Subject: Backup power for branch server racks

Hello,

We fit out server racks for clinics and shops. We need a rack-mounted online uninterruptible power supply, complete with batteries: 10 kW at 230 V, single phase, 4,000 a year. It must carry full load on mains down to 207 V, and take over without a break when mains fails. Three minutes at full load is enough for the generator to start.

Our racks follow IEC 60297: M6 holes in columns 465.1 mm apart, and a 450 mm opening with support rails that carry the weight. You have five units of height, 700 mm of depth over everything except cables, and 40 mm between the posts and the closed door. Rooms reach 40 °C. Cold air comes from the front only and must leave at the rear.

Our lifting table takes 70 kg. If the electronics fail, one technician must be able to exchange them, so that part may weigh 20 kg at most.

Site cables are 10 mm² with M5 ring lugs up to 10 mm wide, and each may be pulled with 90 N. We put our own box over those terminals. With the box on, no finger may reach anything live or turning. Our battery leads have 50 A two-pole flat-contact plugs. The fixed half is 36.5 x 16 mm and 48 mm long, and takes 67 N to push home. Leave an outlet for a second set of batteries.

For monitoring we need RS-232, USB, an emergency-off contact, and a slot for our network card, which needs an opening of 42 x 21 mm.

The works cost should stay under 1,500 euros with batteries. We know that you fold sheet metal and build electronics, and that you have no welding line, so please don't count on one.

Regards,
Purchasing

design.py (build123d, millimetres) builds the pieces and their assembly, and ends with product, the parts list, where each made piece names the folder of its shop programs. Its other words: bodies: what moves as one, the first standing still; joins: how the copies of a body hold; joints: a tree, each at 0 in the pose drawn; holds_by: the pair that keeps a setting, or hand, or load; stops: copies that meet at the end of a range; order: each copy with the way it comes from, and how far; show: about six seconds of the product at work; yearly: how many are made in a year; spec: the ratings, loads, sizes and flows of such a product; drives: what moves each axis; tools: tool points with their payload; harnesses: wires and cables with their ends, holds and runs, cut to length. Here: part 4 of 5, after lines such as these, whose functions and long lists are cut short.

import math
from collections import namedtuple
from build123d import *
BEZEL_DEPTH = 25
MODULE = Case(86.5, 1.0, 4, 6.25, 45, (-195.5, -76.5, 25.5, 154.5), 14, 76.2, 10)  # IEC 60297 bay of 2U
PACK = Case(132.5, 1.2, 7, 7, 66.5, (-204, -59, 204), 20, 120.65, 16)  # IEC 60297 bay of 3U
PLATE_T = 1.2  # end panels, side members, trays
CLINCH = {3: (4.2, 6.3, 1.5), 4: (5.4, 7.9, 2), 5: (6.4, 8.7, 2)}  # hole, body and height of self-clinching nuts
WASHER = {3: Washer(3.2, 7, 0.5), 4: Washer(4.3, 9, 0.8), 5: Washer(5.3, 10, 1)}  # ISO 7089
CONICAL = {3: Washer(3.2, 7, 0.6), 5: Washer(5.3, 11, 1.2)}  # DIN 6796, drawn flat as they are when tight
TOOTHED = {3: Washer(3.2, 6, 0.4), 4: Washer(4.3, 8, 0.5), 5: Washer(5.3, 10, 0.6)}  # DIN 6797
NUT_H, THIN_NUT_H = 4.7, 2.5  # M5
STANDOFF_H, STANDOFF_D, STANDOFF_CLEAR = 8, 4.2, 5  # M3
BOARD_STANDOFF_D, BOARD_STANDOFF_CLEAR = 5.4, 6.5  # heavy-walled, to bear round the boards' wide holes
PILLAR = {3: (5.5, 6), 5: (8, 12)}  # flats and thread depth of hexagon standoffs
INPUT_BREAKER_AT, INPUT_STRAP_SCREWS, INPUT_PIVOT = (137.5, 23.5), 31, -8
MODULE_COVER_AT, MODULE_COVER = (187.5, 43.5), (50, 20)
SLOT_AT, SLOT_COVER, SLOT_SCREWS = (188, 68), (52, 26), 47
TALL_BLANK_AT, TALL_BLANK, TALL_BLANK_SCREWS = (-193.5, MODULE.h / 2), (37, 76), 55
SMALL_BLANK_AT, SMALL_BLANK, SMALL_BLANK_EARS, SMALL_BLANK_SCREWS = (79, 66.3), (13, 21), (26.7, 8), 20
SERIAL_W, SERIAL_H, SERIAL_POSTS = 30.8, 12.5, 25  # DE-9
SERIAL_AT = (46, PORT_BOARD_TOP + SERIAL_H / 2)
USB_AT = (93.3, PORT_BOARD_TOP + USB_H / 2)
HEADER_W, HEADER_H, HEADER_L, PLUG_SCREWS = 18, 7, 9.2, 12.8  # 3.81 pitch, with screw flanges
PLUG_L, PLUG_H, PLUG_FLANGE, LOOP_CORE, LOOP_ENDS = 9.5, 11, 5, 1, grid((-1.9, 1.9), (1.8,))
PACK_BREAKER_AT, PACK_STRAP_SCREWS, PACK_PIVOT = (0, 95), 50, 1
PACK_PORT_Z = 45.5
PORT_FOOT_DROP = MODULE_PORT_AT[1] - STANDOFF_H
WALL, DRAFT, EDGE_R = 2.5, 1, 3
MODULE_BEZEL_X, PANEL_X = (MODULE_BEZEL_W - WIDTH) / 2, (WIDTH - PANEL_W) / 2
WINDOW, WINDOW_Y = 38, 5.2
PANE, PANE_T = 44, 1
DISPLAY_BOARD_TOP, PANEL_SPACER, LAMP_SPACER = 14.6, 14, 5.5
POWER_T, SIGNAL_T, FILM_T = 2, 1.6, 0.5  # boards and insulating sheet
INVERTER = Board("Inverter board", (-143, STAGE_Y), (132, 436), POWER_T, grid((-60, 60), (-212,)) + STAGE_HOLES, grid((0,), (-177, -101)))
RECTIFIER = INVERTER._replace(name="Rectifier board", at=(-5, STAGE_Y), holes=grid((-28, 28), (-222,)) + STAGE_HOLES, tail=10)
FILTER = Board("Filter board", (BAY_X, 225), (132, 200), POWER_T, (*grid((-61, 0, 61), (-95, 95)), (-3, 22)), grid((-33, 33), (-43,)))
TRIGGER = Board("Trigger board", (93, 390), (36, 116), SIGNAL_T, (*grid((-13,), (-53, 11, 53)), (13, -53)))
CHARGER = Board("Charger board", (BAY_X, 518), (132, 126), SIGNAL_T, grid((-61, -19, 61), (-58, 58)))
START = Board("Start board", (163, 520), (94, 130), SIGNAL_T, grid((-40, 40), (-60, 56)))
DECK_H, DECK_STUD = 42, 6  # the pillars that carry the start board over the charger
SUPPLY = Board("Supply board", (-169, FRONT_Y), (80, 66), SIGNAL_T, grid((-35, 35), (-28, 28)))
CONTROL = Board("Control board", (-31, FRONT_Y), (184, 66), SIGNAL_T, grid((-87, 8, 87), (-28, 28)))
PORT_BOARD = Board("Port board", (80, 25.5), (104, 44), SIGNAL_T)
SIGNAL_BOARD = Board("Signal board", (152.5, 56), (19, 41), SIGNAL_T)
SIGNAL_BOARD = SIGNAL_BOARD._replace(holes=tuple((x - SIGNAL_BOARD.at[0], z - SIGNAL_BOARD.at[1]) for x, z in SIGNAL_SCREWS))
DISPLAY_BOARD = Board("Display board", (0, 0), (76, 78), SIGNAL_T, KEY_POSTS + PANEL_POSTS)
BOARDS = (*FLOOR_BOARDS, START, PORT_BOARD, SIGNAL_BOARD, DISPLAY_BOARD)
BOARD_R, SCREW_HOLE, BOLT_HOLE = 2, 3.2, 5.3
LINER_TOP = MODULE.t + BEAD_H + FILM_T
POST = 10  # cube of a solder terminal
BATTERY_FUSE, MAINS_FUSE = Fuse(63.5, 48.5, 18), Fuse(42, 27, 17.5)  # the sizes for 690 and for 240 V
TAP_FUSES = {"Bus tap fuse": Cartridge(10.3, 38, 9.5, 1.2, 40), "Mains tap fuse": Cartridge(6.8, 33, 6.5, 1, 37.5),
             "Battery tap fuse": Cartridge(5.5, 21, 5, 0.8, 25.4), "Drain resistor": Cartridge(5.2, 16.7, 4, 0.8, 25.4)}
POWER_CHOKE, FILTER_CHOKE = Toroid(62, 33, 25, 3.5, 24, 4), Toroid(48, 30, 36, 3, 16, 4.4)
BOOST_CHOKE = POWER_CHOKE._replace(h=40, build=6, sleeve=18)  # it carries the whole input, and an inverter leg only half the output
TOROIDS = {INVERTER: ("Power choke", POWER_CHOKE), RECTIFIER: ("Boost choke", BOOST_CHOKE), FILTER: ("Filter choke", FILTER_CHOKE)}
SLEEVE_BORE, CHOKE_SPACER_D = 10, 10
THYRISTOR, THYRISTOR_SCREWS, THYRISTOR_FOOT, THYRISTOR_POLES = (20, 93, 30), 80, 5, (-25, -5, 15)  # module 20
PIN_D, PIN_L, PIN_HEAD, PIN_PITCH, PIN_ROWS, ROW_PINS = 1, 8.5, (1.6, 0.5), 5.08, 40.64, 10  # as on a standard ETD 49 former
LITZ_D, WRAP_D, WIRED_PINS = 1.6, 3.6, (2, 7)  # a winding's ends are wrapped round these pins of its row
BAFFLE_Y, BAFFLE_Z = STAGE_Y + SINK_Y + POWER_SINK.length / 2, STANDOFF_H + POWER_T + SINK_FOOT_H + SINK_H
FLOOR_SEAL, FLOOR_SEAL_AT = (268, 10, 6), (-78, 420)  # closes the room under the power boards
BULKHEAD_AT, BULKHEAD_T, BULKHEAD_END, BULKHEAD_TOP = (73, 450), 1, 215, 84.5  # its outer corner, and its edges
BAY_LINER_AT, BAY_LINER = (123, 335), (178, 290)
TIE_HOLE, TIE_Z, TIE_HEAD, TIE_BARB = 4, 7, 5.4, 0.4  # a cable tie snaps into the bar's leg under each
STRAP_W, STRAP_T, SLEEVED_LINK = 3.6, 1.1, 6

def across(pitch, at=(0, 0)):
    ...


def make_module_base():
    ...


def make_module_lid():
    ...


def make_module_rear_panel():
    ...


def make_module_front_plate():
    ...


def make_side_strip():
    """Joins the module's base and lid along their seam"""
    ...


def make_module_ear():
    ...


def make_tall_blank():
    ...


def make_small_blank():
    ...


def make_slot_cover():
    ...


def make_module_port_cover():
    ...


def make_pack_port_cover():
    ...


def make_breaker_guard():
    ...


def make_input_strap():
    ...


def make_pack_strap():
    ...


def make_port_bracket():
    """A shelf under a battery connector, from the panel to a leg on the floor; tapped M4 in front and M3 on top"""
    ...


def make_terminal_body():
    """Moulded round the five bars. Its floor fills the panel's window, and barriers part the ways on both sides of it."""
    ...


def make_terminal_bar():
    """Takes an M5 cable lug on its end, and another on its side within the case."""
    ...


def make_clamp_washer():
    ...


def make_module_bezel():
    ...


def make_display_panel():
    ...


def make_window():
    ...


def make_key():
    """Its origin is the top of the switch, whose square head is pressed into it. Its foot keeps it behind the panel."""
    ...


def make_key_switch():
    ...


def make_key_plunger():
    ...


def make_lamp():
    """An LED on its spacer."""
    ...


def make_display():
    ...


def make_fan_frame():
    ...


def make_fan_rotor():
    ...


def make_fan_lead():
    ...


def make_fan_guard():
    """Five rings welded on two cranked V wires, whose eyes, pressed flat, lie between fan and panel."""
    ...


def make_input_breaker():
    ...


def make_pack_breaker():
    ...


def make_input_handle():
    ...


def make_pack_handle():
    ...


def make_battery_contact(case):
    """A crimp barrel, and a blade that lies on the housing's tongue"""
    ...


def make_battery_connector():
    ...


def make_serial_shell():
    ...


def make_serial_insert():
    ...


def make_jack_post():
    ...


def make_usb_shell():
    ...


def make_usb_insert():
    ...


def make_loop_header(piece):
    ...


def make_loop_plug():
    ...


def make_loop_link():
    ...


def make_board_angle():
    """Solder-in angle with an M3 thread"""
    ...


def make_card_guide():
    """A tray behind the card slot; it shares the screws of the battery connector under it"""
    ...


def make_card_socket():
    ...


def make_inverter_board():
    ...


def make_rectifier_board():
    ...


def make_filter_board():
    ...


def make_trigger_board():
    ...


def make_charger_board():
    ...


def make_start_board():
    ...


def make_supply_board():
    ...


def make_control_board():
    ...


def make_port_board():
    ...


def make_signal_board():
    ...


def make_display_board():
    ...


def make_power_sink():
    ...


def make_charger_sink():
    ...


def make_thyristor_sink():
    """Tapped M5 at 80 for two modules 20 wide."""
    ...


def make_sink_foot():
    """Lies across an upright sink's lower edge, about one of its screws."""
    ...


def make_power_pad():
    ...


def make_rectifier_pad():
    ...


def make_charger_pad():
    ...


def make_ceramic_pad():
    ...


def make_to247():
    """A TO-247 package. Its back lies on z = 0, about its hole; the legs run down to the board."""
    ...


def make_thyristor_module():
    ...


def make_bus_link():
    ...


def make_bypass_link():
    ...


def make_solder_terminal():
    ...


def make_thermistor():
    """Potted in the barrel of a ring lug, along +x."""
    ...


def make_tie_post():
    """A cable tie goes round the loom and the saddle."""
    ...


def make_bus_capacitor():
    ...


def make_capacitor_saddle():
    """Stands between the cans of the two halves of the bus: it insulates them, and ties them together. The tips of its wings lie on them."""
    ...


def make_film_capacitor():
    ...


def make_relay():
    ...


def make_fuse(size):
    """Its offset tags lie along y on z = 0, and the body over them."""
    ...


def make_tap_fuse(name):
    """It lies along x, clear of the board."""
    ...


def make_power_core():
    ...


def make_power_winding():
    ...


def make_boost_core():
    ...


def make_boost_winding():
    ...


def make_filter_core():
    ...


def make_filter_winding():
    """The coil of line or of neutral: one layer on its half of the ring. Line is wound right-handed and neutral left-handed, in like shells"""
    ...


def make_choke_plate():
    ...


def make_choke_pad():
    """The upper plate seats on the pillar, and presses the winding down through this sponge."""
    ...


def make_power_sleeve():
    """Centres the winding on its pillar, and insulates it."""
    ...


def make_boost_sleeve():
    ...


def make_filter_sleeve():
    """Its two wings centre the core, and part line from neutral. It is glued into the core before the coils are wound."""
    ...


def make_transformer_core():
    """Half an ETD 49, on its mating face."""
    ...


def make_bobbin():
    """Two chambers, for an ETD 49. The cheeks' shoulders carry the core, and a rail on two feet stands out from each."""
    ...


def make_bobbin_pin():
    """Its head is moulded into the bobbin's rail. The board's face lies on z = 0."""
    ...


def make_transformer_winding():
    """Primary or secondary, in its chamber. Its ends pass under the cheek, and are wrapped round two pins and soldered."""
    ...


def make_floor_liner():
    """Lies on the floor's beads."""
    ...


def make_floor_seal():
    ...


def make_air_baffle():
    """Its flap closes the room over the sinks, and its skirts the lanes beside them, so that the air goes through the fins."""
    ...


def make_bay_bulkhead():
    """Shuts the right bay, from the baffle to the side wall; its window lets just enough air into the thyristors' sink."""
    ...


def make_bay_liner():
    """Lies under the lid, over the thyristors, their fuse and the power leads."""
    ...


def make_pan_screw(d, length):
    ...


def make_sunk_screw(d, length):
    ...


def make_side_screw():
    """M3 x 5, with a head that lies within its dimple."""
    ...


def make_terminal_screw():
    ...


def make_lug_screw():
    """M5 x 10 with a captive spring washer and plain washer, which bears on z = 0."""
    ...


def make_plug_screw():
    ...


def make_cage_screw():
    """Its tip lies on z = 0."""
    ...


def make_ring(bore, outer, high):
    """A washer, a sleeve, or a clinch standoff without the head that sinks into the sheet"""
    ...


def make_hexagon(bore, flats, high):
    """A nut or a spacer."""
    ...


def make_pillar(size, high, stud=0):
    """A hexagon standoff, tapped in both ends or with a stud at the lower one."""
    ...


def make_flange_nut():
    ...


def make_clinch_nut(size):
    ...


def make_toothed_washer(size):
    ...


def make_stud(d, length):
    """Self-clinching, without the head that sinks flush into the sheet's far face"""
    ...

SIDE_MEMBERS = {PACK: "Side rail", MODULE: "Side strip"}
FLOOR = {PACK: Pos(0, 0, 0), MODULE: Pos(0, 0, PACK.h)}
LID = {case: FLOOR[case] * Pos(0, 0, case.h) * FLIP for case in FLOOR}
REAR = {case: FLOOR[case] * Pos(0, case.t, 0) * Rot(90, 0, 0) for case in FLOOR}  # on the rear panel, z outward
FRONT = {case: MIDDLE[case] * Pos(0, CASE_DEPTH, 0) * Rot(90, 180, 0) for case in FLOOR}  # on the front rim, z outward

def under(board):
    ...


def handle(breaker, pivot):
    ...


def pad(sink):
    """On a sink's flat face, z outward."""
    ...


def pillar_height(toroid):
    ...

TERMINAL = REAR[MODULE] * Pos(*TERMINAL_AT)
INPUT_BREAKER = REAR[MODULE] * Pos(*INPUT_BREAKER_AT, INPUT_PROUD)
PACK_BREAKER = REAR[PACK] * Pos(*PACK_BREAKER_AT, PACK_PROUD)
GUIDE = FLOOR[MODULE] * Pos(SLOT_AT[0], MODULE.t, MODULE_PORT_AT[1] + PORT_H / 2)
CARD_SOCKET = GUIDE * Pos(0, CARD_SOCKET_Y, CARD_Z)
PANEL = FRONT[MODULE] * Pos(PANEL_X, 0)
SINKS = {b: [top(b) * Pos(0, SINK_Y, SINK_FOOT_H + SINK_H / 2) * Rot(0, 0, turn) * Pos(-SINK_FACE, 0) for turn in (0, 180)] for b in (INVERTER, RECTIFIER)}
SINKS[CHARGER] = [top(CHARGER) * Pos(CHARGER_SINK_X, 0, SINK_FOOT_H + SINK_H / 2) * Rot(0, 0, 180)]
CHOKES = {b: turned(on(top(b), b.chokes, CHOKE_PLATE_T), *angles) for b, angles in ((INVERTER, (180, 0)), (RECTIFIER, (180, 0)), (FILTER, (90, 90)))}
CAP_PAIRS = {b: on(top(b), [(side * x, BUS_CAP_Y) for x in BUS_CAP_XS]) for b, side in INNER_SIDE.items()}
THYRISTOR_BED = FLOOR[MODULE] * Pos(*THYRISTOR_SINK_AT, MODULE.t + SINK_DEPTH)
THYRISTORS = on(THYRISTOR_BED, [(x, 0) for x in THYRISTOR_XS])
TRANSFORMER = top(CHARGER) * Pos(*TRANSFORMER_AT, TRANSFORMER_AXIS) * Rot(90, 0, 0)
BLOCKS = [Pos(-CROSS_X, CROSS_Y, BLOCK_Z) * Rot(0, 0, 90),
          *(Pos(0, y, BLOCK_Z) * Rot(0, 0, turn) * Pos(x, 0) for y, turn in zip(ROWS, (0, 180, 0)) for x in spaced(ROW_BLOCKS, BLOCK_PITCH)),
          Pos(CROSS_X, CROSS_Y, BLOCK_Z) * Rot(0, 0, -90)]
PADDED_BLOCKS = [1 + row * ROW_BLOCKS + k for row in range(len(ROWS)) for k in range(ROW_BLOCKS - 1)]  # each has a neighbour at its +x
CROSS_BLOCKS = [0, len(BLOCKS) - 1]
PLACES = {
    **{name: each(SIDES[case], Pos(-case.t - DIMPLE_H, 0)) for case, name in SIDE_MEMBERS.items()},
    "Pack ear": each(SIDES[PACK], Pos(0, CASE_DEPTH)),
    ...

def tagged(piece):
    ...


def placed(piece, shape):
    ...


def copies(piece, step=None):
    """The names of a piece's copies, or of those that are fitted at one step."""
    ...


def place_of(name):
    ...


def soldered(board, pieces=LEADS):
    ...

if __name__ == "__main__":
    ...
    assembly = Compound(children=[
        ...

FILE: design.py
        PACK_BREAKER * make_pack_breaker(),  # Pack breaker-1
        handle(PACK_BREAKER, PACK_PIVOT) * make_pack_handle(),  # Pack breaker toggle-1
        REAR[PACK] * Pos(*PACK_BREAKER_AT, -PLATE_T) * make_pack_strap(),  # Pack breaker bracket-1
        *placed("Breaker guard", make_breaker_guard()),  # Breaker guard
        *placed("Pack port cover", make_pack_port_cover()),  # Pack port cover
        *placed("Port bracket", make_port_bracket()),  # Port bracket
        *placed("Battery connector", make_battery_connector()),  # Battery connector
        *placed("Battery contact", make_battery_contact(PACK)),  # Battery contact
        *placed("Module battery contact", make_battery_contact(MODULE)),  # Module battery contact

        FLOOR[MODULE] * make_module_base(),  # Module base-1
        LID[MODULE] * make_module_lid(),  # Module lid-1
        REAR[MODULE] * make_module_rear_panel(),  # Module rear panel-1
        FRONT[MODULE] * Pos(0, 0, -MODULE.t) * make_module_front_plate(),  # Module front plate-1
        FRONT[MODULE] * Pos(MODULE_BEZEL_X, 0) * make_module_bezel(),  # Module bezel-1
        *placed("Side strip", make_side_strip()),  # Side strip
        *placed("Module ear", make_module_ear()),  # Module ear
        REAR[MODULE] * Pos(*TALL_BLANK_AT) * make_tall_blank(),  # Tall blank-1
        REAR[MODULE] * Pos(*SMALL_BLANK_AT) * make_small_blank(),  # Small blank-1
        REAR[MODULE] * Pos(*SLOT_AT) * make_slot_cover(),  # Slot cover-1
        REAR[MODULE] * Pos(*MODULE_COVER_AT) * make_module_port_cover(),  # Module port cover-1
        *placed("Fan frame", make_fan_frame()),  # Fan frame

        *placed("Fan rotor", make_fan_rotor()),  # Fan rotor
        *placed("Fan lead", make_fan_lead()),  # Fan lead
        *placed("Fan return lead", make_fan_lead()),  # Fan return lead
        *placed("Fan guard", make_fan_guard()),  # Fan guard
        TERMINAL * make_terminal_body(),  # Terminal body-1
        *placed("Terminal bar", make_terminal_bar()),  # Terminal bar
        *placed("Clamp washer", make_clamp_washer()),  # Clamp washer
        *placed("Terminal screw", make_terminal_screw()),  # Terminal screw
        INPUT_BREAKER * make_input_breaker(),  # Input breaker-1
        handle(INPUT_BREAKER, INPUT_PIVOT) * make_input_handle(),  # Input breaker toggle-1
        REAR[MODULE] * Pos(*INPUT_BREAKER_AT, -PLATE_T) * make_input_strap(),  # Input breaker bracket-1
        GUIDE * make_card_guide(),  # Card guide-1
        CARD_SOCKET * make_card_socket(),  # Card socket-1
        under(PORT_BOARD) * make_port_board(),  # Port board-1
        *placed("Serial socket", make_serial_shell()),  # Serial socket
        REAR[MODULE] * Pos(*SERIAL_AT) * make_serial_insert(),  # Serial insert-1
        *placed("USB socket", make_usb_shell()),  # USB socket
        REAR[MODULE] * Pos(*USB_AT) * make_usb_insert(),  # USB insert-1
        *placed("Board angle", make_board_angle()),  # Board angle
        under(SIGNAL_BOARD) * make_signal_board(),  # Signal board-1
        *placed("Stop header", make_loop_header("Stop header")),  # Stop header
        *placed("Bypass header", make_loop_header("Bypass header")),  # Bypass header
        *placed("Loop plug", make_loop_plug()),  # Loop plug
        *placed("Loop link", make_loop_link()),  # Loop link

        PANEL * make_display_panel(),  # Display panel-1
        PANEL * Pos(0, WINDOW_Y, BEZEL_DEPTH - WALL - PANE_T) * make_window(),  # Window-1
        under(DISPLAY_BOARD) * make_display_board(),  # Display board-1
        *placed("Display", make_display()),  # Display
        *placed("Status lamp", make_lamp()),  # Status lamp
        *placed("Alarm lamp", make_lamp()),  # Alarm lamp
        *placed("Key switch", make_key_switch()),  # Key switch
        *placed("Key plunger", make_key_plunger()),  # Key plunger
        *placed("Key", make_key()),  # Key

        FLOOR[MODULE] * Pos(0, 0, LINER_TOP - FILM_T) * make_floor_liner(),  # Floor liner-1
        FLOOR[MODULE] * Pos(*FLOOR_SEAL_AT, LINER_TOP) * make_floor_seal(),  # Floor seal-1
        FLOOR[MODULE] * Pos(0, BAFFLE_Y, BAFFLE_Z) * make_air_baffle(),  # Air baffle-1
        FLOOR[MODULE] * Pos(*BULKHEAD_AT, LINER_TOP) * make_bay_bulkhead(),  # Bay bulkhead-1
        FLOOR[MODULE] * Pos(*BAY_LINER_AT, MODULE.h - MODULE.t - FILM_T) * make_bay_liner(),  # Bay liner-1
        under(INVERTER) * make_inverter_board(),  # Inverter board-1
        under(RECTIFIER) * make_rectifier_board(),  # Rectifier board-1
        under(FILTER) * make_filter_board(),  # Filter board-1
        under(TRIGGER) * make_trigger_board(),  # Trigger board-1
        under(CHARGER) * make_charger_board(),  # Charger board-1
        under(START) * make_start_board(),  # Start board-1
        under(SUPPLY) * make_supply_board(),  # Supply board-1
        under(CONTROL) * make_control_board(),  # Control board-1
        *placed("Power heat sink", make_power_sink()),  # Power heat sink
        *placed("Power thermal pad", make_power_pad()),  # Power thermal pad
        *placed("Rectifier thermal pad", make_rectifier_pad()),  # Rectifier thermal pad
        *placed("Ceramic pad", make_ceramic_pad()),  # Ceramic pad
        *placed("Sink foot", make_sink_foot()),  # Sink foot
        SINKS[CHARGER][0] * make_charger_sink(),  # Charger heat sink-1
        pad(SINKS[CHARGER][0]) * make_charger_pad(),  # Charger thermal pad-1
        THYRISTOR_BED * Rot(0, 90, 0) * make_thyristor_sink(),  # Thyristor heat sink-1
        *placed("Transistor", make_to247()),  # Transistor
        *placed("Charger transistor", make_to247()),  # Charger transistor
        *placed("Clamp diode", make_to247()),  # Clamp diode
        *placed("Boost diode", make_to247()),  # Boost diode
        *placed("Battery thyristor", make_to247()),  # Battery thyristor
        *placed("Thyristor module", make_thyristor_module()),  # Thyristor module
        THYRISTORS[1] * Pos(0, sum(THYRISTOR_POLES[1:]) / 2, THYRISTOR[2]) * Rot(0, 0, 90) * make_bypass_link(),  # Bypass link-1
        *placed("Bus link", make_bus_link()),  # Bus link
        *placed("Bus capacitor", make_bus_capacitor()),  # Bus capacitor
        *placed("Capacitor saddle", make_capacitor_saddle()),  # Capacitor saddle
        *placed("Film capacitor", make_film_capacitor()),  # Film capacitor
        *placed("Relay", make_relay()),  # Relay
        *placed("Thermistor", make_thermistor()),  # Thermistor
        *placed("Tie post", make_tie_post()),  # Tie post
        *placed("Fuse", make_fuse(BATTERY_FUSE)),  # Fuse
        THYRISTOR_BED * Pos(0, THYRISTOR_POLES[0], THYRISTOR[2]) * Rot(0, 0, 90) * make_fuse(MAINS_FUSE),  # Rectifier fuse-1
        *placed("Bus tap fuse", make_tap_fuse("Bus tap fuse")),  # Bus tap fuse
        *placed("Mains tap fuse", make_tap_fuse("Mains tap fuse")),  # Mains tap fuse
        *placed("Battery tap fuse", make_tap_fuse("Battery tap fuse")),  # Battery tap fuse
        *placed("Drain resistor", make_tap_fuse("Drain resistor")),  # Drain resistor
        *placed("Solder terminal", make_solder_terminal()),  # Solder terminal
        *placed("Power choke core", make_power_core()),  # Power choke core
        *placed("Power choke winding", make_power_winding()),  # Power choke winding
        *placed("Boost choke core", make_boost_core()),  # Boost choke core
        *placed("Boost choke winding", make_boost_winding()),  # Boost choke winding
        *placed("Filter choke core", make_filter_core()),  # Filter choke core
        *placed("Filter choke winding", make_filter_winding()),  # Filter choke winding
        *placed("Power choke sleeve", make_power_sleeve()),  # Power choke sleeve
        *placed("Boost choke sleeve", make_boost_sleeve()),  # Boost choke sleeve
        *placed("Filter choke sleeve", make_filter_sleeve()),  # Filter choke sleeve
        *placed("Choke plate", make_choke_plate()),  # Choke plate
        *placed("Choke pad", make_choke_pad()),  # Choke pad
        TRANSFORMER * make_bobbin(),  # Bobbin-1
        *placed("Bobbin pin", make_bobbin_pin()),  # Bobbin pin
        *placed("Transformer winding", make_transformer_winding()),  # Transformer winding
        *placed("Transformer core", make_transformer_core()),  # Transformer core

        *placed("Standoff M3", make_ring(3, STANDOFF_D, STANDOFF_H)),  # Standoff M3
        *placed("Board standoff", make_ring(3, BOARD_STANDOFF_D, STANDOFF_H)),  # Board standoff
        *placed("Port standoff", make_ring(3, STANDOFF_D, PACK_PORT_Z - PORT_FOOT_DROP)),  # Port standoff
        *placed("Choke stud", make_stud(5, 20)),  # Choke stud
        *placed("Choke spacer", make_ring(BOLT_HOLE, CHOKE_SPACER_D, STANDOFF_H - MODULE.t)),  # Choke spacer
        *placed("Power choke pillar", make_pillar(5, pillar_height(POWER_CHOKE))),  # Power choke pillar
        *placed("Boost choke pillar", make_pillar(5, pillar_height(BOOST_CHOKE))),  # Boost choke pillar
        *placed("Filter choke pillar", make_pillar(5, pillar_height(FILTER_CHOKE))),  # Filter choke pillar
        *placed("Deck pillar", make_pillar(3, DECK_H, DECK_STUD)),  # Deck pillar
        *placed("Earth stud", make_stud(5, 12)),  # Earth stud
        *placed("Toothed washer", make_toothed_washer(5)),  # Toothed washer
        *placed("Toothed washer M3", make_toothed_washer(3)),  # Toothed washer M3
        *placed("Toothed washer M4", make_toothed_washer(4)),  # Toothed washer M4
        *placed("Earth washer", make_ring(*WASHER[5])),  # Earth washer
        *placed("Earth nut", make_hexagon(5, 8, NUT_H)),  # Earth nut
        *placed("Nut M5", make_hexagon(5, 8, NUT_H)),  # Nut M5
        *placed("Thin nut M5", make_hexagon(5, 8, THIN_NUT_H)),  # Thin nut M5
        *placed("Tray stud", make_stud(4, 10)),  # Tray stud
        *placed("Flange nut", make_flange_nut()),  # Flange nut
        *placed("Clinch nut M3", make_clinch_nut(3)),  # Clinch nut M3
        *placed("Clinch nut M4", make_clinch_nut(4)),  # Clinch nut M4
        *placed("Clinch nut M5", make_clinch_nut(5)),  # Clinch nut M5
        *placed("Panel spacer", make_ring(3.2, 6, PANEL_SPACER)),  # Panel spacer
        *placed("Spacer", make_hexagon(3, 5.5, HEADER_L - PLATE_T)),  # Spacer
        *placed("Washer M3", make_ring(*WASHER[3])),  # Washer M3
        *placed("Washer M4", make_ring(*WASHER[4])),  # Washer M4
        *placed("Conical washer M3", make_ring(*CONICAL[3])),  # Conical washer M3
        *placed("Conical washer M5", make_ring(*CONICAL[5])),  # Conical washer M5
        *placed("Jack post", make_jack_post()),  # Jack post
        *placed("Plug screw", make_plug_screw()),  # Plug screw
        *placed("Cage screw", make_cage_screw()),  # Cage screw
        *placed("Fan screw", make_sunk_screw(5, 10)),  # Fan screw
        *placed("Ear screw", make_sunk_screw(4, 8)),  # Ear screw
        *placed("Side screw", make_side_screw()),  # Side screw
        *placed("Lug screw", make_lug_screw()),  # Lug screw
        *placed("Tapping screw", make_pan_screw(2.9, 8)),  # Tapping screw
        *placed("Panel screw", make_pan_screw(2.9, 25)),  # Panel screw
        *placed("Slot screw", make_pan_screw(2, 4)),  # Slot screw
        *placed("Screw M2x4", make_pan_screw(2, 4)),  # Screw M2x4
        *placed("Screw M2.5x4", make_pan_screw(2.5, 4)),  # Screw M2.5x4
        *placed("Screw M3x5", make_pan_screw(3, 5)),  # Screw M3x5
        *placed("Screw M3x6", make_pan_screw(3, 6)),  # Screw M3x6
        *placed("Screw M3x12", make_pan_screw(3, 12)),  # Screw M3x12
        *placed("Screw M3x20", make_pan_screw(3, 20)),  # Screw M3x20
        *placed("Screw M3x22", make_pan_screw(3, 22)),  # Screw M3x22
        *placed("Screw M3x30", make_pan_screw(3, 30)),  # Screw M3x30
        *placed("Screw M4x6", make_pan_screw(4, 6)),  # Screw M4x6
        *placed("Screw M4x8", make_pan_screw(4, 8)),  # Screw M4x8
        *placed("Screw M4x10", make_pan_screw(4, 10)),  # Screw M4x10
        *placed("Screw M5x8", make_pan_screw(5, 8)),  # Screw M5x8
        *placed("Screw M5x10", make_pan_screw(5, 10)),  # Screw M5x10
        *placed("Screw M5x16", make_pan_screw(5, 16)),  # Screw M5x16
    ])


# ================================================================ Pieces
def made(material, finish, *names):
    return {name: {"folder": name.lower().replace(" ", "_").replace("-", "_"), "material": material, "finish": finish} for name in names}


def bought(name, material, finish, grams, threads=None):
    return {"bought": name, "material": material, "finish": finish, "grams": grams, **({"threads": threads} if threads else {})}


def threads(d, pitch, start, end, spots=((0, 0),), male=False):
    return [{"male": male, "d": d, "pitch": pitch, "from": [x, y, start], "to": [x, y, end]} for x, y in spots]


BLACK = "#2b2b2d paint"
FAN = "axial fan 80 x 80 x 38 with brushless motor, 12 V 9.6 W, 136 m3/h"
MAINS_BREAKER = "circuit breaker 1-pole C63 230 V 6 kA"
BATTERY_BREAKER = "circuit breaker 2-pole 50 A 500 V DC, for current in both directions"
BATTERY_PLUG = "battery connector SB50, 2 poles, 50 A 600 V"
SERIAL_SOCKET = "D-sub 9 socket, right angle, for a board"
USB_SOCKET = "USB-B socket, right angle, for a board"
KEY_SWITCH = "tactile switch 6 x 6 x 7.3, through-hole, square head, 1.6 N"
PIECES = {
    **made("steel DC01", BLACK, "Pack base", "Pack lid", "Pack front plate", "Pack ear", "Module base", "Module lid", "Module front plate", "Module ear"),
    **made("galvanised steel DX51D", "zinc steel", "Pack rear panel", "Side rail", "Side strip", "Row tray", "Cross tray", "Hold-down bar",
           "Pack breaker bracket", "Input breaker bracket", "Breaker guard", "Port bracket", "Tall blank", "Small blank"),
    **made("galvanised steel DX51D", "#dadada paint", "Module rear panel", "Module port cover"),
    **made("galvanised steel DX51D", "#d4d4cc paint", "Pack port cover"),
    **made("galvanised steel DX51D", "#4a4a4a paint", "Slot cover"),
    **made("ABS V0", "#3a3a38 plastic", "Pack bezel", "Module bezel"),
    **made("ABS V0", "#585856 plastic", "Display panel"),
    **made("ABS V0", "black plastic", "Key", "Card guide"),
    **made("PBT-GF30 V0", "#1c1f2a plastic", "Terminal body", "Bobbin", "Choke plate", "Filter choke sleeve", "Sink foot"),
    **made("PC", "clear", "Window"),
    **made("PC V0", "black plastic", "Floor liner", "Lid liner", "Bay liner", "Air baffle", "Bay bulkhead", "Capacitor saddle"),
    **made("PVC", "black plastic", "Edge trim"),
    **made("brass C360", "nickel", "Terminal bar"),
    **made("copper ETP", "tin", "Bus link", "Bypass link"),
    **made("aluminium 6063-T6", "aluminium", "Power heat sink", "Charger heat sink", "Thyristor heat sink"),
    **made("silicone", "grey rubber", "Power thermal pad", "Rectifier thermal pad", "Charger thermal pad"),  # on glass cloth, filled for 3.5 W/m K, 4 kV
    **made("foam", "black rubber", "Foam strip", "Block pad"),  # soft EPDM sponge, 35 kPa as fitted
    **made("foam", "grey rubber", "Choke pad"),  # silicone sponge, 80 kPa as fitted
    **made("foam", "grey rubber", "Floor seal"),  # polyurethane, 3 kPa as fitted
    **made("FR4", "green plastic", *(board.name for board in BOARDS)),
    **made("powder core iron", "dark grey", "Power choke core", "Boost choke core"),  # silicon-iron powder, permeability 60 and 40; plain iron would overheat
    **made("ceramic ferrite MnZn", "dark grey", "Filter choke core", "Transformer core"),
    **made("copper winding", "copper", "Power choke winding", "Boost choke winding", "Filter choke winding", "Transformer winding"),
    **made("G10 laminate", "#c8a850 plastic", "Power choke sleeve", "Boost choke sleeve", "Fuse carrier"),
    "Battery block": bought("sealed lead-acid battery 12 V 9 Ah, 151 x 65 x 94, 6.3 tabs", "ABS", "#303236 plastic", 2500),
    "Battery connector": bought(BATTERY_PLUG, "PC V0", "grey plastic", 20),
    **dict.fromkeys(("Battery contact", "Module battery contact"), bought(BATTERY_PLUG, "copper", "silver", 6)),
    "Pack breaker": bought(BATTERY_BREAKER, "PA6-GF30 V0", "#c9cfcd plastic", 240),
    "Pack breaker toggle": bought(BATTERY_BREAKER, "PA6-GF30 V0", "#262a36 plastic", 5),
    "Input breaker": bought(MAINS_BREAKER, "PA6-GF30 V0", "#d2d2d0 plastic", 115),
    "Input breaker toggle": bought(MAINS_BREAKER, "PA6-GF30 V0", "#1c4c8c plastic", 2.5),
    "Fan frame": bought(FAN, "PBT-GF30 V0", "black plastic", 105),
    "Fan rotor": bought(FAN, "PBT-GF30 V0", "black plastic", 65),
    "Fan lead": bought(FAN, "copper wire in pvc", "red plastic", 0.2),
    "Fan return lead": bought(FAN, "copper wire in pvc", "black plastic", 0.2),
    "Fan guard": bought("wire finger guard for an 80 fan", "steel", "chrome", 16),
    "Serial socket": bought(SERIAL_SOCKET, "steel", "nickel", 7, threads(2.85, 0.635, -PLATE_T, -8, across(SERIAL_POSTS))),
    "Serial insert": bought(SERIAL_SOCKET, "PBT-GF30 V0", "black plastic", 1),
    "Jack post": bought("D-sub jack post 4-40 UNC", "brass", "nickel", 0.9, threads(2.85, 0.635, 0, -6, male=True)),
    "USB socket": bought(USB_SOCKET, "brass", "nickel", 2.5),
    "USB insert": bought(USB_SOCKET, "PBT-GF30 V0", "#f0ecd8 plastic", 1.5),
    **{name: bought(f"pluggable terminal 3.81 header, {form}, 2 poles, threaded flanges", "PA6 V0", "#7fd6a0 plastic", 1.5,
                    threads(2, 0.4, 0, -6, across(PLUG_SCREWS))) for name, form in (("Stop header", "right angle"), ("Bypass header", "upright"))},
    "Loop plug": bought("pluggable terminal 3.81 plug, 2 poles, screw flanges", "PA6 V0", "#7fd6a0 plastic", 2,
                        [{"male": False, "d": 2, "pitch": 0.4, "from": [x, PLUG_H / 2, PLUG_L - 3], "to": [x, y, PLUG_L - 3]} for x, y in LOOP_ENDS]),
    "Cage screw": bought("slotted terminal screw M2x3", "steel", "zinc steel", 0.07, threads(2, 0.4, 3, 0, male=True)),
    "Loop link": bought("insulated wire jumper, 0.75 mm2", "copper wire in pvc", "black plastic", 0.2),
    "Plug screw": bought("slotted flange screw M2x9", "steel", "zinc steel", 0.3, threads(2, 0.4, 0, -9, male=True)),
    "Board angle": bought("solder-in mounting angle M3", "brass", "tin", 2, threads(3, 0.5, 0, -3)),
    "Card socket": bought("card edge socket 2 x 6 with solder tags and ears", "PBT-GF30 V0", "black plastic", 4),
    "Display": bought("segment LCD 41 x 41 with backlight, 5 V 0.2 W", "glass", "#2f66f0 plastic", 16),
    "Status lamp": bought("LED 3 mm, green, 2 V 5 mA, milky lens, on a spacer", "epoxy moulding compound", "#b4c4b0 plastic", 0.15),
    "Alarm lamp": bought("LED 3 mm, red, 2 V 5 mA, milky lens, on a spacer", "epoxy moulding compound", "#c4b4b0 plastic", 0.15),
    "Key switch": bought(KEY_SWITCH, "PA6", "black plastic", 0.25),
    "Key plunger": bought(KEY_SWITCH, "acetal (POM)", "grey plastic", 0.055),
    "Transistor": bought("IGBT TO-247, 650 V 75 A", "epoxy moulding compound", "black plastic", 6),
    "Charger transistor": bought("IGBT TO-247, high speed, 1200 V 25 A", "epoxy moulding compound", "black plastic", 6),
    "Clamp diode": bought("fast diode TO-247, two in series, 600 V 30 A", "epoxy moulding compound", "black plastic", 6),
    "Boost diode": bought("fast diode TO-247, common cathode, 650 V 2 x 30 A", "epoxy moulding compound", "black plastic", 6),
    "Battery thyristor": bought("thyristor TO-247, 1200 V 100 A, 0.2 K/W, 150 C", "epoxy moulding compound", "black plastic", 6),
    "Ceramic pad": bought("alumina insulator for TO-247, 25 x 30 x 0.6, with thermal paste", "ceramic alumina", "#f0ece4 plastic", 1.7),
    "Thyristor module": bought("thyristor module 20 mm, 1200 V 2 x 95 A", "PBT-GF30 V0", "light grey plastic", 95,
                               threads(5, 0.8, THYRISTOR[2], THYRISTOR[2] - 10, [(0, y) for y in THYRISTOR_POLES])),
    "Bus capacitor": bought("electrolytic capacitor 1000 uF 450 V, snap-in, 35 x 60", "aluminium", "#20242c plastic", 80),
    "Film capacitor": bought("film capacitor 10 uF 305 V AC, 41.5 x 24 x 39", "PP V0", "#3d9bd0 plastic", 45),
    "Relay": bought("power relay 80 A 277 V, coil 12 V, for a board", "PBT-GF30 V0", "black plastic", 90),
    "Fuse": bought("semiconductor fuse BS 88-4, 63 A, 690 V AC, 500 V DC, bolted tags at 63.5", "ceramic steatite", "#e6e0d0 plastic", 42),
    "Rectifier fuse": bought("semiconductor fuse BS 88-4, 80 A, 240 V AC, bolted tags at 42", "ceramic steatite", "#e6e0d0 plastic", 28),
    "Bus tap fuse": bought("cartridge fuse 10 x 38 gPV, 4 A, 1000 V DC, breaks 30 kA, with solder pins", "ceramic steatite", "#e6e0d0 plastic", 9),
    "Mains tap fuse": bought("cartridge fuse 6.3 x 32, sand-filled, T 3.15 A, 440 V AC, breaks 10 kA, with leads", "ceramic steatite", "#e6e0d0 plastic", 3.2),
    "Battery tap fuse": bought("cartridge fuse 5 x 20, sand-filled, T 3.15 A, 400 V DC, breaks 1.5 kA, with leads", "ceramic steatite", "#e6e0d0 plastic", 1.6),
    "Drain resistor": bought("metal film power resistor 100 kOhm 3 W 750 V, with leads", "ceramic steatite", "#7a3b2e plastic", 1.1),
    "Bobbin pin": bought(f"headed solder pin for coil formers, {PIN_D} x {PIN_L}", "phosphor bronze", "tin", 0.07),
    "Solder terminal": bought("solder terminal M5, 85 A, 10 x 10", "brass", "tin", 6.5, threads(5, 0.8, POST, 0)),
    "Thermistor": bought("NTC thermistor 10k in an insulated ring lug M3, 2.7 kV, with leads", "brass", "tin", 1.2),
    "Link tie": {**bought(f"push-mount cable tie {STRAP_W} wide, for a hole of {TIE_HOLE} in sheet of {PLATE_T}", "PA6 V0", "white plastic", 0.7), "flexible": True},
    "Tie post": bought("cable tie stand-off, 25 high, self-adhesive", "PA6 V0", "white plastic", 2),
    "Terminal screw": bought("terminal screw M5x10, pan head with slot and cross recess", "steel", "nickel", 2.6, threads(5, 0.8, 0, -10, male=True)),
    "Clamp washer": bought("square terminal washer M5, 10 x 10", "steel", "nickel", 0.7),
    "Fan screw": bought("self-tapping countersunk fan screw 5 x 10, cross recess", "steel", "nickel", 1.3, threads(5, -2, -1, -10, male=True)),
    "Ear screw": bought("countersunk screw DIN 965 M4x8, cross recess", "steel", "blackened steel", 0.9, threads(4, 0.7, -1.8, -8, male=True)),
    "Side screw": bought("wafer head screw M3x5, head 6 x 0.8, cross recess", "steel", "blackened steel", 0.4, threads(3, 0.5, 0, -5, male=True)),
    "Flange nut": bought("serrated flange nut M4, class 8", "steel", "zinc steel", 1.3, threads(4, 0.7, 4.6, 0)),
    **{name: bought(f"toothed lock washer DIN 6797 A {TOOTHED[size].bore}", "spring steel", "zinc steel", grams)
       for name, size, grams in (("Toothed washer M3", 3, 0.05), ("Toothed washer M4", 4, 0.11), ("Toothed washer", 5, 0.2))},
    "Panel spacer": bought("nylon spacer 3.2 x 6 x 14", "PA6 V0", "white plastic", 0.3),
    "Lug screw": bought("pan head screw M5x10 with captive spring and plain washers", "steel", "zinc steel", 3.7, threads(5, 0.8, 0, -8, male=True)),
    "Spacer": bought("brass spacer M3 x 8, tapped through", "brass", "brass", 1.3, threads(3, 0.5, 0, 8)),
    "Standoff M3": {"bought": "STANDOFF M3x8"},
    "Board standoff": bought("self-clinching standoff M3 x 8, heavy wall, for a 5.4 hole", "steel", "zinc steel", 1.1, threads(3, 0.5, STANDOFF_H, 0)),
    "Port standoff": {"bought": "STANDOFF M3x10"},
    "Choke stud": {"bought": "STUD M5x20"},
    "Choke spacer": bought("aluminium round spacer M5 x 7, plain, outside 10", "aluminium", "aluminium", 1.1),
    **{name: bought(f"hexagon standoff M5 x {high}, female-female, 8 across flats, brass", "brass", "brass", grams,
                    threads(5, 0.8, 0, PILLAR[5][1]) + threads(5, 0.8, high, high - PILLAR[5][1]))
       for name, high, grams in (("Power choke pillar", pillar_height(POWER_CHOKE), 13), ("Boost choke pillar", pillar_height(BOOST_CHOKE), 22),
                                 ("Filter choke pillar", pillar_height(FILTER_CHOKE), 17))},
    "Deck pillar": bought(f"male-female hexagon standoff M3 x {DECK_H} + {DECK_STUD}, 5.5 across flats, brass", "brass", "brass", 9.3,
                          threads(3, 0.5, 0, -DECK_STUD, male=True) + threads(3, 0.5, DECK_H, DECK_H - PILLAR[3][1])),
    **{f"Clinch nut M{size}": {"bought": f"CLINCH M{size}"} for size in CLINCH},
    "Tray stud": {"bought": "STUD M4x10"},
    "Earth stud": {"bought": "STUD M5x12"},
    "Earth washer": {"bought": "ISO7089 M5"},
    **dict.fromkeys(("Earth nut", "Nut M5"), {"bought": "ISO4032 M5"}),
    "Thin nut M5": {"bought": "ISO4035 M5"},
    **{f"Washer M{size}": {"bought": f"ISO7089 M{size}"} for size in (3, 4)},
    **{f"Conical washer M{size}": bought(f"conical spring washer DIN 6796 M{size}", "spring steel", "zinc steel", grams) for size, grams in ((3, 0.14), (5, 0.69))},
    "Tapping screw": {"bought": "TAPPING 2.9x8"},
    "Panel screw": {"bought": "TAPPING 2.9x25"},
    "Slot screw": {"bought": "ISO7045 M2x4", "finish": "blackened steel"},
    **{name: {"bought": name.replace("Screw", "ISO7045"), "finish": "nickel"} for name in PLACES if name.startswith(("Screw M2", "Screw M3", "Screw M5"))},
    "Screw M4x6": bought("earthing screw M4x6, pan head serrated underneath to cut paint, cross recess", "steel", "nickel", 1.1, threads(4, 0.7, 0, -6, male=True)),
    **{f"Screw M4x{length}": bought(f"pan head screw JIS B 1111 M4x{length}, cross recess", "steel", "nickel", grams, threads(4, 0.7, 0, -length, male=True))
       for length, grams in ((8, 1.25), (10, 1.4))},
}


# ================================================================ Joins
def joined(how, names, to):
    """Each copy to one other, or each to its partner in a list."""
    return [[name, to if isinstance(to, str) else to[k], how] for k, name in enumerate(names)]


BOARD_NAMES = {board: f"{board.name}-1" for board in BOARDS}
SEMICONDUCTORS = {b: soldered(b, ("Transistor", "Charger transistor", "Clamp diode", "Boost diode", "Battery thyristor")) for b in SINKS}
PASSIVES = {b: soldered(b, ("Bus capacitor", "Film capacitor", "Solder terminal", "Relay", *TAP_FUSES)) for b in (*CHOKES, CHARGER)}
CORES = {b: copies(f"{choke} core") for b, (choke, _) in TOROIDS.items()}
COILS = {core: [coil for coil in copies(f"{choke} winding") if place_of(coil).position == place_of(core).position]
         for b, (choke, _) in TOROIDS.items() for core in CORES[b]}
PARTITIONS = dict(zip(CORES[FILTER], copies("Filter choke sleeve")))
JOINS = [
    ["Module base-1", "Pack lid-1", "rests"],  # in a rack each case lies on rails of its own
    ["Pack bezel-1", "Pack front plate-1", "snap"],  # the bezels pull off by hand, to bare the lids' front screws
    ["Module bezel-1", "Module front plate-1", "snap"],
    ["Pack breaker-1", "Pack breaker bracket-1", "snap"],
    ["Input breaker-1", "Input breaker bracket-1", "snap"],
    ["Lid liner-1", "Pack lid-1", "glue"],  # self-adhesive, like the other liners, window and foam
    ["Floor liner-1", "Module base-1", "glue"],
    *joined("glue", ["Floor seal-1", "Bay bulkhead-1"], "Floor liner-1"),
    ["Bay liner-1", "Module lid-1", "glue"],
    ["Window-1", "Display panel-1", "glue"],
    *joined("glue", copies("Foam strip"), copies("Hold-down bar")),
    *([trim, bar, "glue"] for bar in PLACES["Edge trim"] for trim in copies("Edge trim", bar)),
    *([tie, min(copies("Hold-down bar"), key=lambda bar: abs(place_of(bar).position.Y - place_of(tie).position.Y)), "snap"] for tie in copies("Link tie")),
    *joined("glue", copies("Block pad"), [copies("Battery block")[k] for k in PADDED_BLOCKS + CROSS_BLOCKS]),
    # All studs, standoffs and nuts clinch, in holes and lands that are masked from the paint
    *joined("press", [*copies("Standoff M3"), *copies("Board standoff"), *copies("Choke stud"), *copies("Earth stud", "floor")], "Module base-1"),
    *joined("press", copies("Earth stud", "panel"), "Module rear panel-1"),
    *(["Terminal body-1", bar, "overmould"] for bar in copies("Terminal bar")),
    *joined("press", copies("Tray stud") + copies("Port standoff"), "Pack base-1"),
    *([f"Clinch nut M{size}-{k}", sheet, "press"] for size in CLINCH for k, (sheet, _) in enumerate(tagged(f"Clinch nut M{size}"), 1)),
    *joined("press", copies("Key"), copies("Key plunger")),
    *joined("glue", copies("Tie post"), "Floor liner-1"),
    ["Serial insert-1", "Serial socket-1", "crimp"],
    ["USB insert-1", "USB socket-1", "crimp"],
    *(join for board in BOARDS for join in joined("solder", soldered(board), BOARD_NAMES[board])),
    # Silicone beds each can on its board and in its saddle.
    *(join for b in CAP_PAIRS for join in joined("glue", copies("Bus capacitor", b) + copies("Capacitor saddle", b), BOARD_NAMES[b])),
    *([can, copies("Capacitor saddle")[k // 2], "glue"] for k, can in enumerate(copies("Bus capacitor"))),
    *([coil, core, "glue"] for core, coils in COILS.items() for coil in coils),  # varnish
    *([sleeve, core, "glue"] for core, sleeve in PARTITIONS.items()),
    *([coil, plate, "glue"] for b in CHOKES for core, plate in zip(CORES[b], copies("Choke plate", b)) for coil in COILS[core]),
    *(["Bobbin-1", pin, "overmould"] for pin in copies("Bobbin pin")),
    *([coil, copies("Bobbin pin")[row * ROW_PINS + k], "solder"] for row, coil in enumerate(copies("Transformer winding")) for k in WIRED_PINS),
    *joined("glue", [*copies("Transformer winding"), *copies("Transformer core"), "Charger board-1"], "Bobbin-1"),
    [*copies("Transformer core"), "glue"],
]

# ================================================================ Order of assembly
ABOVE, BELOW, BEHIND, AHEAD, RIGHT, LEFT = (0, 0, 1), (0, 0, -1), (0, -1, 0), (0, 1, 0), (1, 0, 0), (-1, 0, 0)


def put(names, way=None, travel=25):
    return {"put": [names] if isinstance(names, str) else list(names), **({"from": way, "travel": travel} if way else {})}


def group(name, steps, way, travel):
    """Built aside, then put in."""
    return [{"group": name, "steps": steps}, put("@" + name, way, travel)]


def from_sides(names, middle=0, travel=20):
    halves = [(way, [n for n in names if way[0] * (place_of(n).position.X - middle) > 0]) for way in (RIGHT, LEFT)]
    return [put(half, way, travel) for way, half in halves if half]


def breaker_steps(name, nut):
    strap = f"{name} bracket-1"
    return group(name.lower(), [put(strap), put(copies(nut, strap), AHEAD, 80), put([f"{name}-1", f"{name} toggle-1"], BEHIND, 90)], AHEAD, 40)


def port_steps(k):
    return [put(f"Port bracket-{k}"), put(f"Battery connector-{k}", ABOVE), put(copies("Battery contact", k) + copies("Module battery contact", k), AHEAD, 60)]


def side_steps(case):
    """Each side member has its nuts pressed in first."""
    return [*(step for name, inside in zip(copies(SIDE_MEMBERS[case]), (LEFT, RIGHT))
              for step in group(name.lower(), [put(name), put(copies("Clinch nut M4", name), inside)], ABOVE, case.h)),
            *from_sides(copies("Side screw", (case, "base")))]


def pack_port_steps(k):
    return group(f"pack port {k}", [*port_steps(k), put(copies("Screw M3x20")[2 * k - 2:2 * k], ABOVE)], AHEAD, 25)


def loop_plug_steps(k, way):
    return group(f"loop {k}", [put(f"Loop plug-{k}"), put(f"Loop link-{k}", BEHIND), put(copies("Cage screw")[2 * k - 2:2 * k], way)], BEHIND, 25)


def choke_steps(b):
    """The chokes are soldered in with the other parts, and bolted down once the board is in the case."""
    yield put(copies("Choke plate", b), ABOVE, 70)
    for core in CORES[b]:
        partition = [put(PARTITIONS[core], ABOVE, 50)] if core in PARTITIONS else []
        yield from group(core.lower(), [put(core), *partition, {"put": COILS[core], "in_place": "wound"}], ABOVE, 70)


def power_board_steps(name, b):
    """The semiconductors are clamped to the sinks before they are soldered."""
    pads = [name for piece in ("Power thermal pad", "Rectifier thermal pad", "Ceramic pad") for name in copies(piece, b)]
    sinks = [put(copies("Power heat sink", b)), *from_sides(pads, b.at[0]),
             *from_sides(SEMICONDUCTORS[b], b.at[0]), *from_sides(copies("Conical washer M3", b), b.at[0]), *from_sides(copies("Screw M3x12", b), b.at[0])]
    return group(name, [put(BOARD_NAMES[b]), put(copies("Sink foot", b), ABOVE), *group(name + " sinks", sinks, ABOVE, 25),
                        put(copies("Screw M3x12", (b, "feet")), BELOW), put(PASSIVES[b], ABOVE), put(copies("Capacitor saddle", b), ABOVE, 70),
                        *choke_steps(b)], ABOVE, 100)


def block_steps():
    """Each block gets its pad before the next is set against it."""
    pads = dict(zip(PADDED_BLOCKS + CROSS_BLOCKS, copies("Block pad")))
    for k, block in enumerate(copies("Battery block")):
        if k in CROSS_BLOCKS:
            yield from group(f"block {k + 1}", [put(block), put(pads[k], tuple(-Plane(BLOCKS[k]).y_dir), 10)], ABOVE, 140)
        else:
            yield put(block, ABOVE, 140)
        if k in PADDED_BLOCKS:
            yield put(pads[k], tuple(Plane(BLOCKS[k]).x_dir), 10)


def hold_down_steps():
    for bar, foam in zip(copies("Hold-down bar"), copies("Foam strip")):
        trims = [put(trim, ABOVE) for trim in copies("Edge trim", bar)]
        yield from group(bar.lower(), [put(bar), put(foam, BELOW), *trims], ABOVE, 50)


def front_steps(case, half):
    return [put(copies("Toothed washer M3", (case, half)), AHEAD), put(copies("Screw M3x6", (case, half)), AHEAD)]


def closing_steps(case):
    return [put(copies("Screw M4x6", (case, "lid")), BEHIND), *front_steps(case, "lid"), *from_sides(copies("Side screw", (case, "lid")))]

PACK_ORDER = [
    put("Pack base-1"),
    put(copies("Tray stud") + copies("Port standoff"), BELOW),
    put([*copies("Row tray"), "Cross tray-1"], ABOVE, 100),
    put(copies("Flange nut"), ABOVE, 100),
    *group("pack rear", [
        put("Pack rear panel-1"),
        put("Clinch nut M5-1", AHEAD),
        put("Toothed washer-1", BEHIND),
        *breaker_steps("Pack breaker", "Clinch nut M4"),
        *pack_port_steps(1),
        *pack_port_steps(2),
        put(copies("Screw M4x6", "pack panel") + copies("Screw M5x8"), BEHIND),
        put(copies("Breaker guard"), BEHIND),
        put(copies("Screw M3x6", "guards"), BEHIND, 35)], ABOVE, 140),
    put(copies("Screw M4x6", (PACK, "base")), BEHIND),
    put(copies("Screw M3x6", (PACK, "ports")), ABOVE, 140),
    put("Pack front plate-1", ABOVE, 140),
    *front_steps(PACK, "base"),
    *side_steps(PACK),
    *block_steps(),
    *hold_down_steps(),
    *(put(tie, tuple(Plane(place_of(tie)).z_dir), 10) for tie in copies("Link tie")),
    put(copies("Screw M4x6", "bars"), ABOVE, 50),
    *group("fuse carrier", [put("Fuse carrier-1"), put(copies("Screw M5x16", PACK), BELOW), put(copies("Thin nut M5"), ABOVE)], ABOVE, 50),
    put(copies("Screw M4x10", "carrier") + copies("Fuse", PACK), ABOVE, 50),
    put(copies("Conical washer M5", PACK), ABOVE, 50),  # the fuse's leads close the string last, and open it first for service
    put(copies("Nut M5"), ABOVE, 50),
    *group("pack top", [put("Pack lid-1"), put("Lid liner-1", BELOW, 80)], ABOVE, 90),
    *closing_steps(PACK),
    put(copies("Pack port cover"), BEHIND),
    put(copies("Screw M3x6", "pack covers"), BEHIND),
    put("Pack bezel-1", AHEAD),
    *from_sides(copies("Pack ear")),
    *from_sides(copies("Ear screw", PACK)),
]
MODULE_ORDER = [
    put("Module base-1"),
    put([*copies("Standoff M3"), *copies("Board standoff"), *copies("Choke stud"), *copies("Earth stud", "floor")], BELOW),
    put("Floor liner-1", ABOVE, 60),
    put([*copies("Tie post"), *copies("Choke spacer"), "Floor seal-1"], ABOVE, 60),
    put("Bay bulkhead-1", ABOVE, 60),
    *group("module rear", [
        put("Module rear panel-1"),
        put(copies("Clinch nut M4", "Module rear panel-1"), AHEAD),
        put(copies("Earth stud", "panel") + copies("Toothed washer M4"), BEHIND),
        *(put(name, AHEAD) for name in ("Toothed washer-4", "Earth washer-3", "Earth nut-3")),
        put(copies("Fan guard"), AHEAD),
        *(put([f"Fan frame-{k}", f"Fan rotor-{k}", f"Fan lead-{k}", f"Fan return lead-{k}"], AHEAD) for k in (1, 2)),
        put(copies("Fan screw"), BEHIND),
        *group("terminal block", [put(copies("Terminal bar")), put("Terminal body-1", AHEAD, 45),  # it is moulded round the bars
                                  put(copies("Clamp washer"), BEHIND), put(copies("Terminal screw"), BEHIND)], BEHIND, 40),
        put(copies("Washer M4"), BEHIND),
        put(copies("Screw M4x10", "terminals"), BEHIND, 35),
        *group("module port", [*port_steps(3), put("Card guide-1", ABOVE), put(copies("Screw M3x22"), ABOVE, 40),
                               put("Card socket-1", ABOVE), put(copies("Tapping screw", "socket"), ABOVE)], AHEAD, 90),
        put(copies("Screw M4x6", "module panel") + copies("Screw M4x8"), BEHIND),
        *breaker_steps("Input breaker", "Clinch nut M3"),
        put(copies("Screw M3x6", "strap"), BEHIND),
        *group("bypass signal", [put("Signal board-1"), put(["Bypass header-1", *copies("Spacer")], BEHIND), put(copies("Screw M3x5", "board"), AHEAD)], AHEAD, 90),
        put(copies("Screw M3x5", "panel"), BEHIND)], ABOVE, 100),
    put(copies("Screw M4x6", (MODULE, "base")), BEHIND),
    put(copies("Screw M3x6", (MODULE, "ports")), ABOVE, 100),
    *side_steps(MODULE),
    *power_board_steps("inverter", INVERTER),
    *power_board_steps("rectifier", RECTIFIER),
    *group("filter", [put("Filter board-1"), put(PASSIVES[FILTER], ABOVE), *choke_steps(FILTER)], ABOVE, 100),
    *group("charger", [
        put("Charger board-1"),
        put(copies("Sink foot", CHARGER), ABOVE),
        *group("charger sink", [put("Charger heat sink-1"), put("Charger thermal pad-1", RIGHT), put(SEMICONDUCTORS[CHARGER], RIGHT),
                                put(copies("Conical washer M3", CHARGER), RIGHT), put(copies("Screw M3x12", CHARGER), RIGHT)], ABOVE, 25),
        put(copies("Screw M3x12", (CHARGER, "feet")), BELOW),
        put(PASSIVES[CHARGER], ABOVE),
        *group("transformer", [put(copies("Bobbin pin")), put("Bobbin-1", ABOVE),  # it is moulded round the pins
                               {"put": copies("Transformer winding"), "in_place": "wound"},
                               put("Transformer core-1", BEHIND, 30), put("Transformer core-2", AHEAD, 30)], ABOVE, 70)], ABOVE, 100),
    put(["Trigger board-1", "Supply board-1", "Control board-1", "Thyristor heat sink-1"], ABOVE, 100),
    put(copies("Washer M3", "boards"), ABOVE, 100),
    put(copies("Screw M3x6", "boards") + copies("Screw M3x30") + copies("Deck pillar"), ABOVE, 100),
    put(copies("Thyristor module"), ABOVE, 60),
    put(copies("Conical washer M5", MODULE), ABOVE, 60),
    put(copies("Screw M5x16", MODULE), ABOVE, 60),
    put(copies("Thermistor"), ABOVE, 60),
    put(copies("Screw M3x6", "sensors"), ABOVE, 60),
    put(copies("Power choke pillar") + copies("Boost choke pillar") + copies("Filter choke pillar"), ABOVE, 90),
    put(copies("Power choke sleeve") + copies("Boost choke sleeve"), ABOVE, 90),
    put(copies("Choke pad"), ABOVE, 50),
    put(copies("Choke plate", "over"), ABOVE, 50),
    put(copies("Screw M5x10"), ABOVE, 50),
    put([*copies("Bus link"), *copies("Fuse", MODULE), "Rectifier fuse-1", "Bypass link-1"], ABOVE, 80),
    put(copies("Toothed washer", MODULE)[:2], ABOVE, 90),
    put(copies("Lug screw") + copies("Earth washer")[:2], ABOVE, 90),  # each goes in with its cable lug under it
    put(copies("Earth nut")[:2], ABOVE, 90),
    put("Start board-1", ABOVE, 60),
    put(copies("Screw M3x6", "deck"), ABOVE, 60),
    {"group": "ports", "steps": [put("Port board-1"), put(["Serial socket-1", "Serial insert-1"], ABOVE), put(["USB socket-1", "USB insert-1"], ABOVE),
                                 put(["Stop header-1", "Board angle-1"], ABOVE)]},
    {"put": ["@ports"], "path": [(0, 16, 0), (0, 0, 50)]},
    put(copies("Jack post") + copies("Screw M3x6", "angle"), BEHIND),
    *group("module front", [
        put("Module front plate-1"),
        *group("display", [
            put("Display panel-1"),
            put("Window-1", BEHIND, 35),
            *group("keypad", [put("Display board-1"), put(["Display-1", "Status lamp-1", "Alarm lamp-1"], AHEAD),
                              *(put(pair, AHEAD) for pair in zip(copies("Key switch"), copies("Key plunger"))), put(copies("Key"), AHEAD)], BEHIND, 40),
            put(copies("Tapping screw", "board") + copies("Panel spacer"), BEHIND, 35)], AHEAD, 25),
        put(copies("Washer M3", "panel"), BEHIND),
        put(copies("Panel screw"), BEHIND, 35)], ABOVE, 100),
    *front_steps(MODULE, "base"),
    put("Air baffle-1", ABOVE, 80),
    put(copies("Screw M3x6", "baffle"), ABOVE),
    *group("module top", [put("Module lid-1"), put("Bay liner-1", BELOW, 60)], ABOVE, 70),
    *closing_steps(MODULE),
    put(["Tall blank-1", "Small blank-1", "Slot cover-1", "Module port cover-1"], BEHIND),
    put(copies("Screw M2x4") + copies("Screw M2.5x4") + copies("Slot screw") + copies("Screw M3x6", "module cover"), BEHIND),
    *loop_plug_steps(1, ABOVE),
    *loop_plug_steps(2, LEFT),
    put(copies("Plug screw"), BEHIND),
    put("Module bezel-1", AHEAD),
    *from_sides(copies("Module ear")),
    *from_sides(copies("Ear screw", MODULE)),
]

# ================================================================ Wiring
# Mains, 230 V 49 A, and 54 A at 207 V: input terminals, input breaker, filter board, backfeed relay, bypass thyristors;
# from their terminal by a fuse of the rectifier's own to its thyristors and the rectifier board.
# Bus, 2 x 360 V: rectifier board to inverter board, by three bus links.
# Output, 230 V 43.5 A: inverter board or bypass thyristors, filter board, output terminals.
# Battery, 240 V, 46 A on discharge: ten blocks, fuse, ten blocks, pack breaker, pack ports; module port, fuses, rectifier board.
# Earth: terminal to a stud in the module's floor, and a second stud to the rear panel. Toothed washers and serrated screws bond the other sheets.
# The battery cable and the earth strap between the cases are fitted on site, and are left out
# Precharge, 2 A at most: from behind the backfeed relay, or from the battery, through the start board's PTC resistors and the charger's bus tap.
# Charger, 273 V 2 A: from the rectifier board's fused bus tap, and back to its fused battery tap.
# Auxiliary supply, 12 V 3 A: three sources meet through diodes or ideal diodes, and go on from the control board by the ribbons and the loom.
# There each branch and each fan has a fuse of 1.5 A, so that a short in one of them leaves the relays and the bypass their supply.
# The supply board, on the inverter board's fused bus tap, runs the machine. On the start board a mains module keeps relay,
# bypass and fans alive without the bus, and a battery module starts the machine from the power key without the mains.
# Fans, 12 V 0.8 A each: control board's step-down stage, ribbon, a socket on the power board behind each fan; with a tacho wire.
# Relays, 12 V 0.16 A each, and the thyristor modules' gates: control board, loom, filter board; trigger board, gate leads.
# Thermistors on three heat sinks: to the nearest board, then by ribbon or loom.
# Emergency stop loop: port board, loom, the gate buffers on the control board. Bypass loop: signal board, port board, loom.
PACK_WIRE, MODULE_WIRE = "AWG10 silicone", "AWG8 silicone"
TAP_WIRE, SIGNAL_WIRE = "AWG22 600 V", "AWG26"
